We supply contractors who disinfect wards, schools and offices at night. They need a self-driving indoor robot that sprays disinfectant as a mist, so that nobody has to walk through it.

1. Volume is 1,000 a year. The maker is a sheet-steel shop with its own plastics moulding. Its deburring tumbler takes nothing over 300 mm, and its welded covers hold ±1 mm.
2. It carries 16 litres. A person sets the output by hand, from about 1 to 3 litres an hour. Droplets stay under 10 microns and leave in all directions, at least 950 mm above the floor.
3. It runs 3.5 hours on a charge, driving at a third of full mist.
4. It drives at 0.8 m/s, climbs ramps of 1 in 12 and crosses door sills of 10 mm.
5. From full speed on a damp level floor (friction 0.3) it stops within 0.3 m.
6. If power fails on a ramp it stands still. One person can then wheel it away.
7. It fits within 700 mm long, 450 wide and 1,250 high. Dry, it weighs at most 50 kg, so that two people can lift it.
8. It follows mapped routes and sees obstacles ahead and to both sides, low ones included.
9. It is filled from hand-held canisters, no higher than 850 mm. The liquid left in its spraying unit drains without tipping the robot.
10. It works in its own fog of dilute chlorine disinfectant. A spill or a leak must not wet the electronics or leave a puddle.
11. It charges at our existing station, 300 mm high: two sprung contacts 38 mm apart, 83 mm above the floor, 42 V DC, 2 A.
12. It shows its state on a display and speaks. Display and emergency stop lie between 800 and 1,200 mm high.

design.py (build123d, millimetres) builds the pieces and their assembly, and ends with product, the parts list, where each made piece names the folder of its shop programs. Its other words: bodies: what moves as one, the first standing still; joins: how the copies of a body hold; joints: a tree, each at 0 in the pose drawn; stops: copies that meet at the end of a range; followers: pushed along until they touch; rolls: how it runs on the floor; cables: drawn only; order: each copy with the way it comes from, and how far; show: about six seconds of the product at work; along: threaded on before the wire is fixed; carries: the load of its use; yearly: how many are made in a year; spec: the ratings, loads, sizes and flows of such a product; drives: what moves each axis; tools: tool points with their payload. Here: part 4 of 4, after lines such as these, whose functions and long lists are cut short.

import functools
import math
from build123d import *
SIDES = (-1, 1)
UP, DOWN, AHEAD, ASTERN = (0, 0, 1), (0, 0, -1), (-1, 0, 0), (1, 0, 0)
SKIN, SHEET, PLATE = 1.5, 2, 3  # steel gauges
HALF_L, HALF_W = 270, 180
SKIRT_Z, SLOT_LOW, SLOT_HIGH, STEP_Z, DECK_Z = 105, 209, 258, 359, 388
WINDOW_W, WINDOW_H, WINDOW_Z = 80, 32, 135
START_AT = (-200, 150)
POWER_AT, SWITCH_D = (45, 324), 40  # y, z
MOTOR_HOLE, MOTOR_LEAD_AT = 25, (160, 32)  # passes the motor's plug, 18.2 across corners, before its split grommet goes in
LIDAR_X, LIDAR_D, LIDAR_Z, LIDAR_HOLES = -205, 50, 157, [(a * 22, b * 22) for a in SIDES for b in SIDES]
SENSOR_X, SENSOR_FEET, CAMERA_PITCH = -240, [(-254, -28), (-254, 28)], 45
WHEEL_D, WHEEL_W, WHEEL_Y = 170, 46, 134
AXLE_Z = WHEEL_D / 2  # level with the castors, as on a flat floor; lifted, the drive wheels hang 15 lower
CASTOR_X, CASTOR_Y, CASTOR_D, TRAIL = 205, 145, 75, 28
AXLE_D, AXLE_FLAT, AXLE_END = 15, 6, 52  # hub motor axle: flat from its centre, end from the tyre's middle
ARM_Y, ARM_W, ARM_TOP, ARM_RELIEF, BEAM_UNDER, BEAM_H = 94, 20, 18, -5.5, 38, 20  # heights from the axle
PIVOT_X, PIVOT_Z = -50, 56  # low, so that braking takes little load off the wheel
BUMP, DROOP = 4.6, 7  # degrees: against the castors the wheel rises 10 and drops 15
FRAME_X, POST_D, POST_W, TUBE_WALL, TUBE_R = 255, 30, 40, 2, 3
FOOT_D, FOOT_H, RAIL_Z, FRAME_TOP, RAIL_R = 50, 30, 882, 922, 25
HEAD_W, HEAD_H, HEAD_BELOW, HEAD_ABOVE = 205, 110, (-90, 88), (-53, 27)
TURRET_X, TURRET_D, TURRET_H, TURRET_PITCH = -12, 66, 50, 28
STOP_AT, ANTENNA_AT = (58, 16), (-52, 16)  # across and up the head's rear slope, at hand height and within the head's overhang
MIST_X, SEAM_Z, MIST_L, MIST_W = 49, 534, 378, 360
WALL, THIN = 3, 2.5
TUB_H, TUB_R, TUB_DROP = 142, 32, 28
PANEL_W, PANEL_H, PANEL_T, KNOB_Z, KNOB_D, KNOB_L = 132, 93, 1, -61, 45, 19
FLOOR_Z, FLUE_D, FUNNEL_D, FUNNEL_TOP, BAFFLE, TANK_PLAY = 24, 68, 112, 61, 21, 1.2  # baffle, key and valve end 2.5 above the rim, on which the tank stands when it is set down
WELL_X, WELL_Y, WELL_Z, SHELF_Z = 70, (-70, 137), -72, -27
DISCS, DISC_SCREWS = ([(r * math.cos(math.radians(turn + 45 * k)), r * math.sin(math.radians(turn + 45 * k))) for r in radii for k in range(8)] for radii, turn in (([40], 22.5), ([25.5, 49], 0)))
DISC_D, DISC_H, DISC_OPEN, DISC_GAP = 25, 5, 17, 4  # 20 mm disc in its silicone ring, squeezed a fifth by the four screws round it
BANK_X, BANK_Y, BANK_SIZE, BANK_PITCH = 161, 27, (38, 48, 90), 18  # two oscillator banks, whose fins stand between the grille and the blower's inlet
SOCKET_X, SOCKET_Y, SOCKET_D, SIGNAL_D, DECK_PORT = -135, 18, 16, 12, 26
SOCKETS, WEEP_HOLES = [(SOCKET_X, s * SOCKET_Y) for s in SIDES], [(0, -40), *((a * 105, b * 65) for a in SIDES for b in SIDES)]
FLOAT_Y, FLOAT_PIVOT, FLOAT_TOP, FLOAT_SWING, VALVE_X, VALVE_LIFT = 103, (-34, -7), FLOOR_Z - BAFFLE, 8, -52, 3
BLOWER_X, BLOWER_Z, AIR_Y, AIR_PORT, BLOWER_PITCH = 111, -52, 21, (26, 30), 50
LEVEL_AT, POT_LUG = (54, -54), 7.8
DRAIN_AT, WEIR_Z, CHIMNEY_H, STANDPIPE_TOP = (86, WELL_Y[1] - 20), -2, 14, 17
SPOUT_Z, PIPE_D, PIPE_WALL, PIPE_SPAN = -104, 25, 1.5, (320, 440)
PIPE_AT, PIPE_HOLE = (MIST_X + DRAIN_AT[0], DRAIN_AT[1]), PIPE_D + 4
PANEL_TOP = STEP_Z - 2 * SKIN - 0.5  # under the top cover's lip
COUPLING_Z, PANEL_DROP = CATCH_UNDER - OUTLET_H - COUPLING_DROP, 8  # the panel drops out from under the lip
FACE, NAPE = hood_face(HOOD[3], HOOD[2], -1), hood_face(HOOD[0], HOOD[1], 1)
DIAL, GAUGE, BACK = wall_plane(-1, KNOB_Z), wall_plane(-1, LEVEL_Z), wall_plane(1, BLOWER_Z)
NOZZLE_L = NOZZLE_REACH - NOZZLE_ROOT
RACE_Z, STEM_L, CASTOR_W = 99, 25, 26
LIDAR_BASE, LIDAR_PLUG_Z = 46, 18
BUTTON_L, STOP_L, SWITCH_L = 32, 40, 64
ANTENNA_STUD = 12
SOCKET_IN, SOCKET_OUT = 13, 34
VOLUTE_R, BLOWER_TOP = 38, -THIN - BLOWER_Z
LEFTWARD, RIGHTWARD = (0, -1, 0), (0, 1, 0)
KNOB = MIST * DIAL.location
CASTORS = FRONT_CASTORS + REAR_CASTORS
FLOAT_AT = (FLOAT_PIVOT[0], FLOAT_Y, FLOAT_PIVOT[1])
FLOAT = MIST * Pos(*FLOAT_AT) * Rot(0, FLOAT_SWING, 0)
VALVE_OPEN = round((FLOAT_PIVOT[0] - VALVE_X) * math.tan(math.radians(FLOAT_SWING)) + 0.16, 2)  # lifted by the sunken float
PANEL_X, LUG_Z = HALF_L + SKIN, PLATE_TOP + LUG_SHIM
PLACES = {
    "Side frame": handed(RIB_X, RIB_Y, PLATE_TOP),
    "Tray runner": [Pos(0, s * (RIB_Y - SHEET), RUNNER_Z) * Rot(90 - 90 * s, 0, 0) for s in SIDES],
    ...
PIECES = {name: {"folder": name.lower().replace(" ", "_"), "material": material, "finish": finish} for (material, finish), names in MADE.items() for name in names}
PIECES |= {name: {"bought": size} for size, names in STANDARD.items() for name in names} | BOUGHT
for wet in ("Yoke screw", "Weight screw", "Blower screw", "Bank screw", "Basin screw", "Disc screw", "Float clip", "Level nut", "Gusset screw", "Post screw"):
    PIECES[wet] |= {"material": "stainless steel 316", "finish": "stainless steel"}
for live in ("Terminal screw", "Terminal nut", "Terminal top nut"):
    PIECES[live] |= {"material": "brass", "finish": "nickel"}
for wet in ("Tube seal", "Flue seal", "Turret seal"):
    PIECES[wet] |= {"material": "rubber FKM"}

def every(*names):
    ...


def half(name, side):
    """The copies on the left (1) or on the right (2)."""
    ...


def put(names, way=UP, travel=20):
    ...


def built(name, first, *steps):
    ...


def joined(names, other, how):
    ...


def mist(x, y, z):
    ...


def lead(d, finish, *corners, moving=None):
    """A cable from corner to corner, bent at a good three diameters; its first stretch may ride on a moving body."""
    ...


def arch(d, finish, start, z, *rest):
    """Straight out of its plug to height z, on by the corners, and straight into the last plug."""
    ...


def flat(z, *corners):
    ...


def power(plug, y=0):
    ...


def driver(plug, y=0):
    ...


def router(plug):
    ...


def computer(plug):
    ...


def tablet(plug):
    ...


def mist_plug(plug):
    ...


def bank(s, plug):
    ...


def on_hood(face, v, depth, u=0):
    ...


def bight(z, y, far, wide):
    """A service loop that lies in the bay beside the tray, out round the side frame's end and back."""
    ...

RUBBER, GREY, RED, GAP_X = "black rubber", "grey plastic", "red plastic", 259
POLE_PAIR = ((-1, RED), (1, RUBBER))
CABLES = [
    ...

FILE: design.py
    *(arch(4, colour, power("drive", s * 3.6), 275, (GAP_X, -42 + s * 3.6, 275), (GAP_X, -30 + s * 3.6, 165), driver("power", s * 3.6)) for s, colour in POLE_PAIR),
    arch(4, GREY, power("bus"), 282, (GAP_X, 36, 282), (GAP_X, 36, 165), driver("bus")),
    *(lead(7, RUBBER, (0, s * (WHEEL_Y - AXLE_END + 3), AXLE_Z), (0, s * 58, AXLE_Z), (122, s * 58, 76), (MOTOR_LEAD_AT[0], s * MOTOR_LEAD_AT[1], 76), (MOTOR_LEAD_AT[0], s * MOTOR_LEAD_AT[1], 130),
           (*driver(side, s * 3)[:2], 160), driver(side, s * 3), moving=f"{side} arm") for s, side in zip(SIDES, ("left", "right"))),
    *(arch(4, "orange plastic", power(f"{side} brake"), z, (GAP_X, y, z), (GAP_X, y, 156 + 14 * (s > 0)), driver(side, -s * 4)) for s, side, y, z in ((-1, "left", 48, 274), (1, "right", 58, 268))),
    arch(6, RUBBER, power("mist"), 305, *flat(305, (120, -SOCKET_Y), (60, -60), (-190, -60), (-190, -SOCKET_Y)), mist(*SOCKETS[0], -TUB_H - SOCKET_OUT)),
    arch(4, GREY, power("signal"), 305, *flat(305, (-170, 58), (-170, SOCKET_Y)), mist(*SOCKETS[1], -TUB_H - SOCKET_OUT)),
    *(lead(d, colour, power(plug), *flat(z, power(plug)[:2], (x, y)), *flat(POWER_AT[1] + rise, (x, y), (x + 25, POWER_AT[0]), (PANEL_X - SWITCH_L, POWER_AT[0])))
      for plug, d, colour, (x, y, z), rise in (("switch", 4, RED, (165, 5, 286), -6), ("release", 6, "orange plastic", (150, 12, 273), 6))),
    lead(4, "yellow plastic", power("stop"), (*power("stop")[:2], 290), (FRAME_X + 2.4, 0, 290), (FRAME_X + 2.4, 0, 950), *flat(950, (300, 30), (300, 88), (240, 88)), on_hood(NAPE, STOP_AT[1], STOP_L + 25, STOP_AT[0]), on_hood(NAPE, STOP_AT[1], STOP_L, STOP_AT[0])),
    arch(3, GREY, power("start"), 312, (-120, 52, 312), (-170, 113, 295), (*START_AT, STEP_Z - BUTTON_L)),
    arch(5, RUBBER, power("computer"), 290, computer("power")),
    arch(3, RUBBER, power("router"), 262, (165, 20, 262), (GAP_X, 20, 262), (GAP_X, 20, 178), (100, 10, 178), router("power")),
    arch(4, "blue plastic", computer("lan"), 280, (GAP_X, -8, 275), (GAP_X, -8, 172), router("lan")),
    lead(5, RUBBER, *flat(LIDAR_Z + LIDAR_PLUG_Z, (LIDAR_X + 38, 0), (-145, 0), (-145, 70), (-108, 70), (-108, 20), (-65, 20)), *flat(276, (-65, 20), (-250, 20), (-250, 60)), (-100, 60, 285), (*computer("lidar")[:2], 285), computer("lidar")),
    lead(4, RUBBER, *flat(WINDOW_Z, (SENSOR_X + 6, 0), (-150, 0), (-150, -70), (-115, -70), (-115, -20), (-75, -20)), *flat(276, (-75, -20), (-250, -20), (-250, -60)), (-100, -60, 280), (*computer("camera")[:2], 280), computer("camera")),
    *(lead(2, RUBBER, router(plug), (*router(plug)[:2], z), (GAP_X - 30, router(plug)[1], z), (GAP_X, -40, z), *bight(z, -90, 95, -24), (GAP_X, -114, 322 + s * 2), (FRAME_X + 2.2, s * 3.7, 322 + s * 2), (FRAME_X + 2.2, s * 3.7, 944 + s * 2),
           *flat(944 + s * 2, (300, -30), (300, -88), (255, -88)), *(on_hood(NAPE, ANTENNA_AT[1], ANTENNA_STUD + d, ANTENNA_AT[0] + s * 2) for d in (25, 0))) for plug, z, s in (("4G", 143, -1), ("wifi", 140, 1))),
    arch(4, RUBBER, power("head"), 296, (FRAME_X - 1.2, 2.1, 296), (FRAME_X - 1.2, 2.1, 965), tablet("power")),
    arch(4, "blue plastic", computer("head"), 298, (GAP_X, -30, 298), *bight(298, -90, 85, -40), (GAP_X, -130, 332), (FRAME_X - 1.2, -2.1, 332), (FRAME_X - 1.2, -2.1, 965), tablet("data")),
    lead(1, "#c98a2b plastic", tablet("screen"), *flat(959, tablet("screen")[:2], (215, 85), (225, 85), (210, 0)), on_hood(FACE, -14, 7)),
    lead(2, RED, tablet("speaker"), *flat(975, tablet("speaker")[:2], (230, -70), (250, -70), (262, -12)), on_hood(NAPE, 0, 30), on_hood(NAPE, 0, SKIN + 16)),
    arch(3, RUBBER, tablet("camera"), 985, *flat(985, (210, -90), (243, -90)), (FRAME_X + TURRET_X, 0, FRAME_TOP + HEAD_H + THIN - 5)),
    arch(4, RED, mist(*SOCKETS[0], SOCKET_IN - TUB_H), SEAM_Z - 100, mist_plug("power")),
    arch(3, GREY, mist(*SOCKETS[1], SOCKET_IN - TUB_H), SEAM_Z - 106, mist(-100, 0, -106), mist(-100, -122, -106), mist_plug("signal")),
    *(arch(2.5, "yellow plastic", mist(*disc, WELL_Z - THIN - DISC_GAP / 2 - 0.6), SEAM_Z - 110 - 3 * k, bank(s, k))
      for s in SIDES for k, disc in enumerate(sorted((disc for disc in DISCS if disc[1] * s > 0), key=lambda disc: disc[1]))),
    *(arch(3, RED, bank(s, "power"), SEAM_Z - 114, *(mist(x, y, z) for x, y, z in ((120, s * BANK_Y, -124), (-50, s * 12 - 30, -124), (-50, s * 6 - 64, -106))), mist_plug(f"{side} bank")) for s, side in zip(SIDES, ("left", "right"))),
    arch(2.5, RED, mist(BLOWER_X, 0, BLOWER_Z - VOLUTE_R), SEAM_Z - 100, *(mist(x, y, -100) for x, y in ((90, -80), (-40, -80), (-40, -147))), mist_plug("blower")),
    arch(2, RUBBER, mist(*LEVEL_AT, WELL_Z - 14), SEAM_Z - 96, *(mist(x, y, -96) for x, y in ((-60, -76), (-60, -140))), mist_plug("level")),
    lead(2.5, GREY, tuple((KNOB * Pos(0, 0, -WALL - 9)).position), mist(-115, 0, KNOB_Z), mist(-115, -136, -90), (*mist_plug("knob")[:2], SEAM_Z - 90), mist_plug("knob")),
]

HANDS = (("left", 1, -1), ("right", 2, 1))
CORNERS = ["front left", "front right", "rear left", "rear right"]
STATOR, ROTOR = ("Motor stator", "Motor winding", "Motor encoder"), ("Motor rotor", "Motor magnets", "Motor cover", "Tyre")
BODIES = {"base": []}
JOINTS = []
for side, k, s in HANDS:
    BODIES[f"{side} arm"] = [f"{name}-{k}" for name in ("Swing arm", "Axle clamp", "Castor bracket", "Castor stem", "Castor washer", "Castor nut", *STATOR)]
    BODIES[f"{side} arm"] += [copy for name in ("Pivot bush", "Clamp washer", "Clamp screw", "Castor screw") for copy in half(name, k)]
    BODIES[f"{side} wheel"] = [f"{name}-{k}" for name in ROTOR] + half("Motor bearing", k)  # the inner rings stand still on the axle
    JOINTS += [{"name": f"{side} suspension", "type": "hinge", "on": "base", "moves": f"{side} arm", "at": [PIVOT_X, s * ARM_Y, PIVOT_Z], "axis": [0, -1, 0], "range": [-DROOP, BUMP], "holds_by": "load"},
               {"name": f"{side} wheel", "type": "hinge", "on": f"{side} arm", "moves": f"{side} wheel", "at": [0, s * WHEEL_Y, AXLE_Z], "axis": [0, -1, 0]}]
for k, (corner, (x, y)) in enumerate(zip(CORNERS, CASTORS), 1):
    BODIES |= {f"{corner} fork": [f"Castor fork-{k}"], f"{corner} roller": [f"Castor wheel-{k}"]}
    JOINTS += [{"name": f"{corner} swivel", "type": "hinge", "on": f"{corner.split()[1]} arm" if x < 0 else "base", "moves": f"{corner} fork", "at": [x, y, RACE_Z], "axis": [0, 0, 1]},
               {"name": f"{corner} roller", "type": "hinge", "on": f"{corner} fork", "moves": f"{corner} roller", "at": [x - math.copysign(TRAIL, x), y, CASTOR_D / 2], "axis": [0, -1, 0]}]
BODIES |= {"knob": ["Knob-1", "Knob ring-1", "Potentiometer shaft-1"], "impeller": ["Blower wheel-1"], "float": every("Float lever", "Float weight", "Weight screw"), "valve": ["Valve stem-1"]}
JOINTS += [
    {"name": "mist knob", "type": "hinge", "on": "base", "moves": "knob", "at": list(KNOB.position), "axis": list(-DIAL.z_dir), "range": [0, 270], "holds_by": ["Potentiometer shaft-1", "Potentiometer-1"]},
    {"name": "blower", "type": "hinge", "on": "base", "moves": "impeller", "at": list(mist(BLOWER_X, 0, BLOWER_Z)), "axis": [1, 0, 0]},
    {"name": "float", "type": "hinge", "on": "base", "moves": "float", "at": list(mist(*FLOAT_AT)), "axis": [0, 1, 0], "range": [-FLOAT_SWING - 3, 0], "holds_by": "load"},  # it rises on after the valve has shut
    {"name": "tank valve", "type": "slide", "on": "base", "moves": "valve", "at": list(mist(VALVE_X, FLOAT_Y, FLOOR_Z)), "axis": [0, 0, 1], "range": [-VALVE_OPEN, VALVE_LIFT - VALVE_OPEN]},
]

SHELL_WELDS = [("Nose", "Left side"), ("Nose", "Right side"), ("Slot floor", "Nose"), ("Slot floor", "Left side"), ("Slot floor", "Right side"), ("Prow", "Slot floor"), ("Prow", "Slot ceiling"),
               ("Slot ceiling", "Left side"), ("Slot ceiling", "Right side"), ("Top cover", "Slot ceiling"), ("Top cover", "Left side"), ("Top cover", "Right side"), ("Coaming", "Top cover")]
JOINS = [
    *joined(every("Box nut", "Frame nut", "Strap nut", "Block nut", "Hatch nut"), "Floor plate-1", "press"), *joined(every("Tray standoff"), "Board tray-1", "press"), *joined(every("Hoop stud"), "Side frame-2", "press"),
    *joined(every("Bracket nut"), "Sensor bracket-1", "press"), *joined(every("Rail nut"), "Rail cap-1", "press"), *joined(every("Hood nut"), "Hood-1", "press"), *joined(every("Head standoff"), "Head base-1", "press"),
    *([f"Lug nut-{k}", f"Shell lug-{k}", "press"] for k in (1, 2, 3, 4)),
    *joined(every("Floor grommet", "Motor grommet", "Battery trim"), "Floor plate-1", "snap"), *joined(every("Deck grommet"), "Deck-1", "snap"), ["Foot grommet-1", "Frame foot-1", "snap"], ["Head grommet-1", "Rail cap-1", "snap"],
    *joined(every("Foot plug"), "Frame foot-1", "snap"), *joined(every("Battery pad"), "Battery-1", "glue"),
    *([f"{a}-1", f"{b}-1", "weld"] for a, b in SHELL_WELDS),  # TIG, ground flush outside
    *joined(every("Deck cheek"), "Deck-1", "weld"), *joined(every("Foot cap", "Post", "Middle post"), "Frame foot-1", "weld"), *joined(every("Post", "Middle post", "Rail cap"), "Top rail-1", "weld"),
    ["Front window-1", "Nose-1", "glue"], *joined(["Cover glass-1", "Screen-1", "Loudspeaker-1"], "Hood-1", "glue"), ["Turret window-1", "Camera turret-1", "glue"], ["Knob panel-1", "Atomizer housing-1", "glue"],
    ["Knob-1", "Potentiometer shaft-1", "press"], ["Knob ring-1", "Knob-1", "clamp"],
    ["Standpipe bung-1", "Standpipe-1", "press"], *joined(["Standpipe bung-1", "Chamber seal-1"], "Basin-1", "press"), ["Valve strainer-1", "Tank floor-1", "press"],  # the bung pulls out by hand
    ["Lower pipe grommet-1", "Catch tank-1", "snap"], ["Upper pipe grommet-1", "Top cover-1", "snap"], *joined(["Lower pipe grommet-1", "Upper pipe grommet-1"], "Drain pipe-1", "press"),
    *joined(every("Warning label"), "Rail cap-1", "glue"),
    ["Port seal-1", "Deck-1", "glue"], *joined(every("Lug shim"), "Floor plate-1", "glue"), *joined(every("Head seal"), "Head base-1", "glue"),
    *joined(every("Vent filter"), "Rear panel-1", "glue"), ["Intake filter-1", "Atomizer housing-1", "glue"], ["Outlet boss-1", "Catch tank-1", "weld"],
    *joined(["Tank floor-1", "Level window-1"], "Tank shell-1", "weld"), *joined(every("Nozzle", "Hub cap"), "Nozzle hub-1", "weld"), ["Standpipe hood-1", "Standpipe-1", "weld"],  # hot air and PP rod; cap and hood ultrasonic
    *joined(every("Dowel foot"), "Deck-1", "rests"), ["Tank floor-1", "Basin-1", "rests"], *joined(every("Tank lid"), "Tank shell-1", "rests"),
    *joined(["Tube seal-1", "Flue seal-1"], "Collar-1", "press"), ["Flue seal-1", "Tank floor-1", "press"], ["Tube seal-2", "Nozzle hub-1", "press"], *joined(every("Tube seal"), "Mist tube-1", "press"),  # O-rings in their grooves; collar and tube are pushed on and pulled off by hand
]
for side, k, s in HANDS:
    panel = f"{side.title()} side-1"
    JOINS += [*joined(half("Top nut", k), f"Side frame-{k}", "press"), *joined(half("Runner stud", k) + half("Tray nut", k), f"Tray runner-{k}", "press"), *joined(half("Pivot bush", k), f"Swing arm-{k}", "press"),
              *joined(half("Panel nut", k), panel, "press"), [f"Shell lug-{k}", "Nose-1", "weld"], [f"Shell lug-{k + 2}", panel, "weld"],  # lugs: spot welds
              *joined(half("Gusset nut", k)[:2], f"Deck cheek-{k}", "press"), [half("Gusset nut", k)[2], f"Foot cap-{k}", "press"], [f"Post nut-{k}", f"Post-{k}", "crimp"],
              [f"Bump stop-{k}", "Floor plate-1", "glue"], [f"Droop stop-{k}", "Drive box-1", "glue"]]


def chassis_side(side, k, s):
    out, within = (0, s, 0), (0, -s, 0)
    motor, bushes = [f"{name}-{k}" for name in (*STATOR, *ROTOR)] + half("Motor bearing", k), half("Pivot bush", k)
    studs = [put(every("Hoop stud"), within)] if s > 0 else []
    return [
        built(f"{side} frame", f"Side frame-{k}", put(half("Top nut", k), DOWN), *studs), put(f"@{side} frame", UP, 40), put(half("Frame screw", k)),
        built(f"{side} runner", f"Tray runner-{k}", put(half("Runner stud", k), within), put(f"Tray nut-{k}", AHEAD)), put(f"@{side} runner", within),
        put(f"Pivot block-{k}", DOWN), put(half("Upper pivot screw", k)),
        built(f"{side} rocker", f"Swing arm-{k}", put(bushes[0], LEFTWARD), put(bushes[1], RIGHTWARD), put(f"Castor bracket-{k}", DOWN), put(half("Castor screw", k), DOWN, 25)),
        {"put": [f"@{side} rocker"], "path": [[0, 0, 75], [0, 120 * s, 0]]}, put(f"Pivot pin-{k}", out, 60), put(f"Pin clip-{k}", DOWN),
        put(motor, DOWN, 100), put(f"Axle clamp-{k}", DOWN), put(half("Clamp washer", k), DOWN), put(half("Clamp screw", k), DOWN, 30),
    ]


def slide_in(group, lift, ahead):
    """Comes from the front, under the head, and is lowered."""
    return {"put": [group], "path": [[0, 0, lift], [-ahead, 0, 0]]}


FACE_OUT, NAPE_OUT, DIAL_OUT = (tuple(plane.z_dir) for plane in (FACE, NAPE, DIAL))
FACE_IN, NAPE_IN, DIAL_IN, GAUGE_IN = (tuple(-plane.z_dir) for plane in (FACE, NAPE, DIAL, GAUGE))
FLOAT_UP = tuple(Plane(FLOAT).z_dir)
ORDER = [
    {"put": ["Floor plate-1"]}, put(every("Box nut", "Block nut", "Hatch nut")), put(every("Frame nut", "Strap nut"), DOWN), put(every("Floor grommet", "Battery trim", "Lug shim", "Bump stop")),
    *chassis_side(*HANDS[0]), put(every("Runner nut"), LEFTWARD), *chassis_side(*HANDS[1]), put(every("Motor grommet")),
    built("drive box", "Drive box-1", put(every("Droop stop"))), put("@drive box", DOWN, 110), put(every("Box screw", "Lower pivot screw"), DOWN),
    {"put": ["Battery-1"], "path": [[0, 0, 82], [360, 0, 0]]}, put(every("Battery pad")), {"put": ["Battery strap-1"], "path": [[0, 0, 20], [420, 0, 0]]}, put(every("Strap screw")),
    *(built(f"contact {k}", f"Charging contact-{k}", put(f"Terminal screw-{k}", DOWN), put(f"Terminal nut-{k}")) for k in (1, 2)),
    built("contacts", "Contact block-1", put("@contact 1", DOWN, 35), put("@contact 2", DOWN, 35), put(every("Contact screw"), DOWN),
          *(put(every(name)) for name in ("Contact washer", "Contact nut", "Ring terminal", "Terminal washer", "Terminal top nut"))), put("@contacts", DOWN), put(every("Block screw"), DOWN),
    *(put([f"Castor {part}-{k}" for part in ("stem", "fork", "wheel")], DOWN, 30) for k in (1, 2, 3, 4)), put(every("Castor washer"), UP, 50), put(every("Castor nut"), UP, 50),
    built("catch tank", "Catch tank-1", put("Lower pipe grommet-1"), put("Outlet boss-1", DOWN), put("Drain coupling-1", DOWN)),
    put("@catch tank", RIGHTWARD, 40), put(every("Tank hoop"), RIGHTWARD, 90), put(every("Hoop nut"), RIGHTWARD),
    built("electronics", "Board tray-1", put(every("Tray standoff"), DOWN), put(["Servo driver-1", "Router-1"], DOWN, 40), put(every("Unit screw")), put(["Power board-1", "Computer-1"]), put(every("Board screw"))),
    put("@electronics", ASTERN, 310), put(every("Tray screw"), ASTERN),
    *(built(f"lug {k}", f"Shell lug-{k}", put(f"Lug nut-{k}")) for k in (1, 2, 3, 4)),
    built("left wall", "Left side-1", put(half("Panel nut", 1), AHEAD), put("@lug 3", RIGHTWARD)),
    built("right wall", "Right side-1", put(half("Panel nut", 2), AHEAD), put("@lug 4", LEFTWARD)), built("nose", "Nose-1", put("@lug 1", ASTERN), put("@lug 2", ASTERN)),
    built("shell", "Slot floor-1", put("@nose", AHEAD, 30), put("Prow-1"), put("Slot ceiling-1"), put("@left wall", LEFTWARD, 30), put("@right wall", RIGHTWARD, 30), put("Top cover-1", UP, 110), put("Coaming-1"),
          put("Upper pipe grommet-1"), put("Front window-1", ASTERN), put("Start button-1", UP, 40), {"put": ["Button nut-1"], "path": [[0, 0, -40], [260, -150, 0], [0, 0, -230]]}),
    put("@shell", UP, 270), put(every("Lug screw"), DOWN), put(every("Deck spacer")),
    built("sensors", "Sensor bracket-1", put(every("Bracket nut"), UP, 10), put("Depth camera-1", AHEAD, 30), put(every("Camera screw"), ASTERN), put("Lidar-1"), put(every("Lidar screw"), DOWN),
          put("Sensor hatch-1", DOWN), put(every("Bracket screw"), DOWN)),
    put("@sensors", DOWN, 160), put(every("Hatch screw"), DOWN),
    *(built(f"{side} cheek", f"Deck cheek-{k}", put(half("Gusset nut", k)[:2], (0, -s, 0))) for side, k, s in HANDS),
    built("deck", "Deck-1", put("@left cheek", LEFTWARD), put("@right cheek", RIGHTWARD), put(every("Deck grommet", "Port seal"))), put("@deck", UP, 40), put(every("Deck screw")), put("Drain pipe-1", UP, 80),
    *(built(f"{side} cap", f"Foot cap-{k}", put(half("Gusset nut", k)[2], (0, -s, 0))) for side, k, s in HANDS),
    built("cap", "Rail cap-1", put(every("Rail nut"), DOWN)),
    built("rear frame", "Frame foot-1", put("@left cap", LEFTWARD), put("@right cap", RIGHTWARD), put(every("Post", "Middle post")), put("Top rail-1"), put("@cap", UP, 50),
          put("Post nut-1", LEFTWARD), put("Post nut-2", RIGHTWARD)),
    put("@rear frame", UP, 40), put(every("Foot screw"), UP, 45), put("Foot grommet-1", DOWN), put(every("Foot plug")), put("Gusset-1", LEFTWARD), put("Gusset-2", RIGHTWARD),
    *(put(half("Gusset screw", k) + half("Post screw", k), (0, s, 0)) for side, k, s in HANDS),
    built("head floor", "Head base-1", put(every("Head standoff"), DOWN), put("Tablet board-1"), put(every("Tablet screw", "Head seal"))), put("@head floor"), put(every("Head screw")), put("Head grommet-1"),
    built("hood", "Hood-1", put(every("Hood nut"), UP, 5), {"put": ["Screen-1"], "path": [[10 * v for v in FACE_IN], [0, 200, 0]]}, put("Cover glass-1", FACE_OUT), put("Loudspeaker-1", NAPE_IN), put("Turret seal-1"), put("Camera turret-1"),
          put("Ceiling camera-1", UP, 60), put(every("Turret screw"), DOWN), put("Turret window-1"), put(["Stop button-1", "Antenna-1"], NAPE_OUT, 45), put(["Stop nut-1", "Antenna nut-1"], NAPE_IN, 42)),
    put("@hood", UP, 120), put(every("Hood screw"), DOWN), put(every("Warning label")),
    built("rear panel", "Rear panel-1", put("Power switch-1", ASTERN, 70), put("Switch nut-1", AHEAD, 70), put(every("Vent filter"), AHEAD)),
    {"put": ["@rear panel"], "turn": {"at": [HALF_L, 0, PANEL_TOP], "axis": [0, -1, 0], "angle": 2}, "path": [[0, 0, -PANEL_DROP], [80, 0, 0]]}, put(every("Panel screw"), ASTERN),
    built("float", "Float lever-1", put("Float weight-1", FLOAT_UP), put(every("Weight screw"), FLOAT_UP)), built("knob", "Knob-1", put("Knob ring-1", DIAL_IN)),
    built("standpipe", "Standpipe-1", put("Standpipe hood-1", UP, 70), put("Standpipe bung-1", DOWN)),
    built("basin", "Basin-1", *(put([f"Disc ring-{k}", f"Piezo disc-{k}"], DOWN) for k in range(1, 9)), put("Disc plate-1", DOWN), put(every("Disc screw"), DOWN), put("Level switch-1", UP, 90), put("Level nut-1", DOWN),
          put(["Blower case-1", "Blower wheel-1"], DOWN), put(every("Oscillator bank"), DOWN), put(every("Blower washer") + half("Sealing washer", 1)), put(every("Blower screw", "Bank screw")),
          put("Chamber seal-1"), put("@standpipe", UP, 110),
          put("Float yoke-1", UP, 60), put(every("Yoke screw"), UP, 60),
          put("@float", UP, 60), put("Float pin-1", LEFTWARD, 28), put("Float clip-1", UP, 30)),
    built("atomizer", "Atomizer housing-1", put(every("Dowel foot", "Deck connector", "Signal connector"), DOWN), put(every("Dowel screw", "Connector nut", "Signal nut")), put("Mist board-1", UP, 140), put(every("Mist board screw")),
          put(["Potentiometer-1", "Potentiometer shaft-1"], DIAL_IN, 30), put(["Potentiometer nut-1", "Knob panel-1"], DIAL_OUT, 25), put("@knob", DIAL_OUT),
          put("Intake filter-1", AHEAD), put("@basin", UP, 110), put(half("Sealing washer", 2)), put(every("Basin screw"))),
    slide_in("@atomizer", 60, 420),
    built("tank", "Tank shell-1", put("Level window-1", GAUGE_IN), put("Tank floor-1", DOWN, 230), put(["Valve body-1", "Valve stem-1"], DOWN), put("Valve strainer-1", UP, 200)),
    slide_in("@tank", 35, 420), built("collar", "Collar-1", put("Tube seal-1"), put("Flue seal-1", DOWN)), put("@collar", UP, 50), *({"put": [f"Tank lid-{k}"], "path": [[0, 0, 8], [0, -200 * s, 0]]} for side, k, s in HANDS), put("Mist tube-1", UP, 35),
    built("nozzle head", "Nozzle hub-1", *(put(f"Nozzle-{k + 1}", tuple(Plane(place).z_dir)) for k, place in enumerate(PLACES["Nozzle"])), put("Hub cap-1"), put("Tube seal-2", DOWN)), put("@nozzle head", UP, 35),
]

product = {
    "name": "Mist disinfection robot",
    "yearly": 1000,
    "pieces": PIECES,
    "bodies": BODIES,
    "joins": JOINS,
    "joints": JOINTS,
    "stops": [stop for side, k, s in HANDS for stop in ({"joint": f"{side} suspension", "at": BUMP, "between": [f"Swing arm-{k}", f"Bump stop-{k}"]},
                                                        {"joint": f"{side} suspension", "at": -DROOP, "between": [f"Swing arm-{k}", f"Droop stop-{k}"]})]
    + [{"joint": "float", "at": 0, "between": ["Float lever-1", "Basin-1"]}],
    "followers": [{"joint": "tank valve", "between": ["Valve stem-1", "Float lever-1"], "toward": -1}],
    "drives": [*({"joint": f"{side} wheel", "by": [f"Motor stator-{k}", f"Motor rotor-{k}"], "rated": 6, "peak": 18, "speed": 540, "brake": False} for side, k, s in HANDS),
               {"joint": "blower", "by": ["Blower case-1", "Blower wheel-1"], "rated": 0.008, "peak": 0.015, "speed": 18000, "brake": False}],
    "rolls": {"along": [-1, 0, 0], "wheels": [[f"{side} wheel", f"Tyre-{k}"] for side, k, s in HANDS] + [[f"{corner} roller", f"Castor wheel-{k}"] for k, corner in enumerate(CORNERS, 1)]},
    "tools": [{"on": "Tank floor-1", "at": list(mist(0, 0, 90)), "payload_kg": 16}],
    "carries": [{"on": ["Tank floor-1"], "newtons": 160}],
    "cables": CABLES,
    "order": ORDER,
    "show": [{"move": {"mist knob": 200, "float": -FLOAT_SWING}, "seconds": 1},
             {"move": {"roll": 600, "blower": 1800, "float": -3}, "seconds": 2},
             {"move": {"blower": 2700, "front left swivel": 180, "front right swivel": -180}, "seconds": 1},
             {"move": {"roll": 0, "blower": 4500, "float": -FLOAT_SWING}, "seconds": 2},
             {"move": {"mist knob": 0, "float": 0, "front left swivel": 0, "front right swivel": 0}, "seconds": 0.8}],
    "spec": {"size": [None, 2 * (HALF_W + SHEET), 1105],
             "volts": 36, "watts": 110, "run_hours": 3.5,  # driving, at a third of full mist; full mist takes 280 W
             "flows": [{"of": "water", "bar": 0.02, "in": list(mist(VALVE_X, FLOAT_Y - 25, FLOOR_Z + 20)), "out": list(mist(0, 70, WELL_Z + 10)), "bore": 4,
                        "open": {"float": 0}, "shut": {"float": -FLOAT_SWING, "tank valve": -VALVE_OPEN}},
                       {"of": "water", "bar": 0.001, "in": list(mist(DRAIN_AT[0] - 20, DRAIN_AT[1], WELL_Z + 8)), "out": [*PIPE_AT, PIPE_SPAN[0] + 5], "bore": 4},  # overflow
                       {"of": "air", "bar": 0.001, "in": list(mist(BLOWER_X + 14, 0, BLOWER_Z + 18)), "out": list((PLACES["Nozzle"][0] * Pos(0, 0, NOZZLE_L - 3)).position), "bore": 6}],
             "grams": 45000},
}
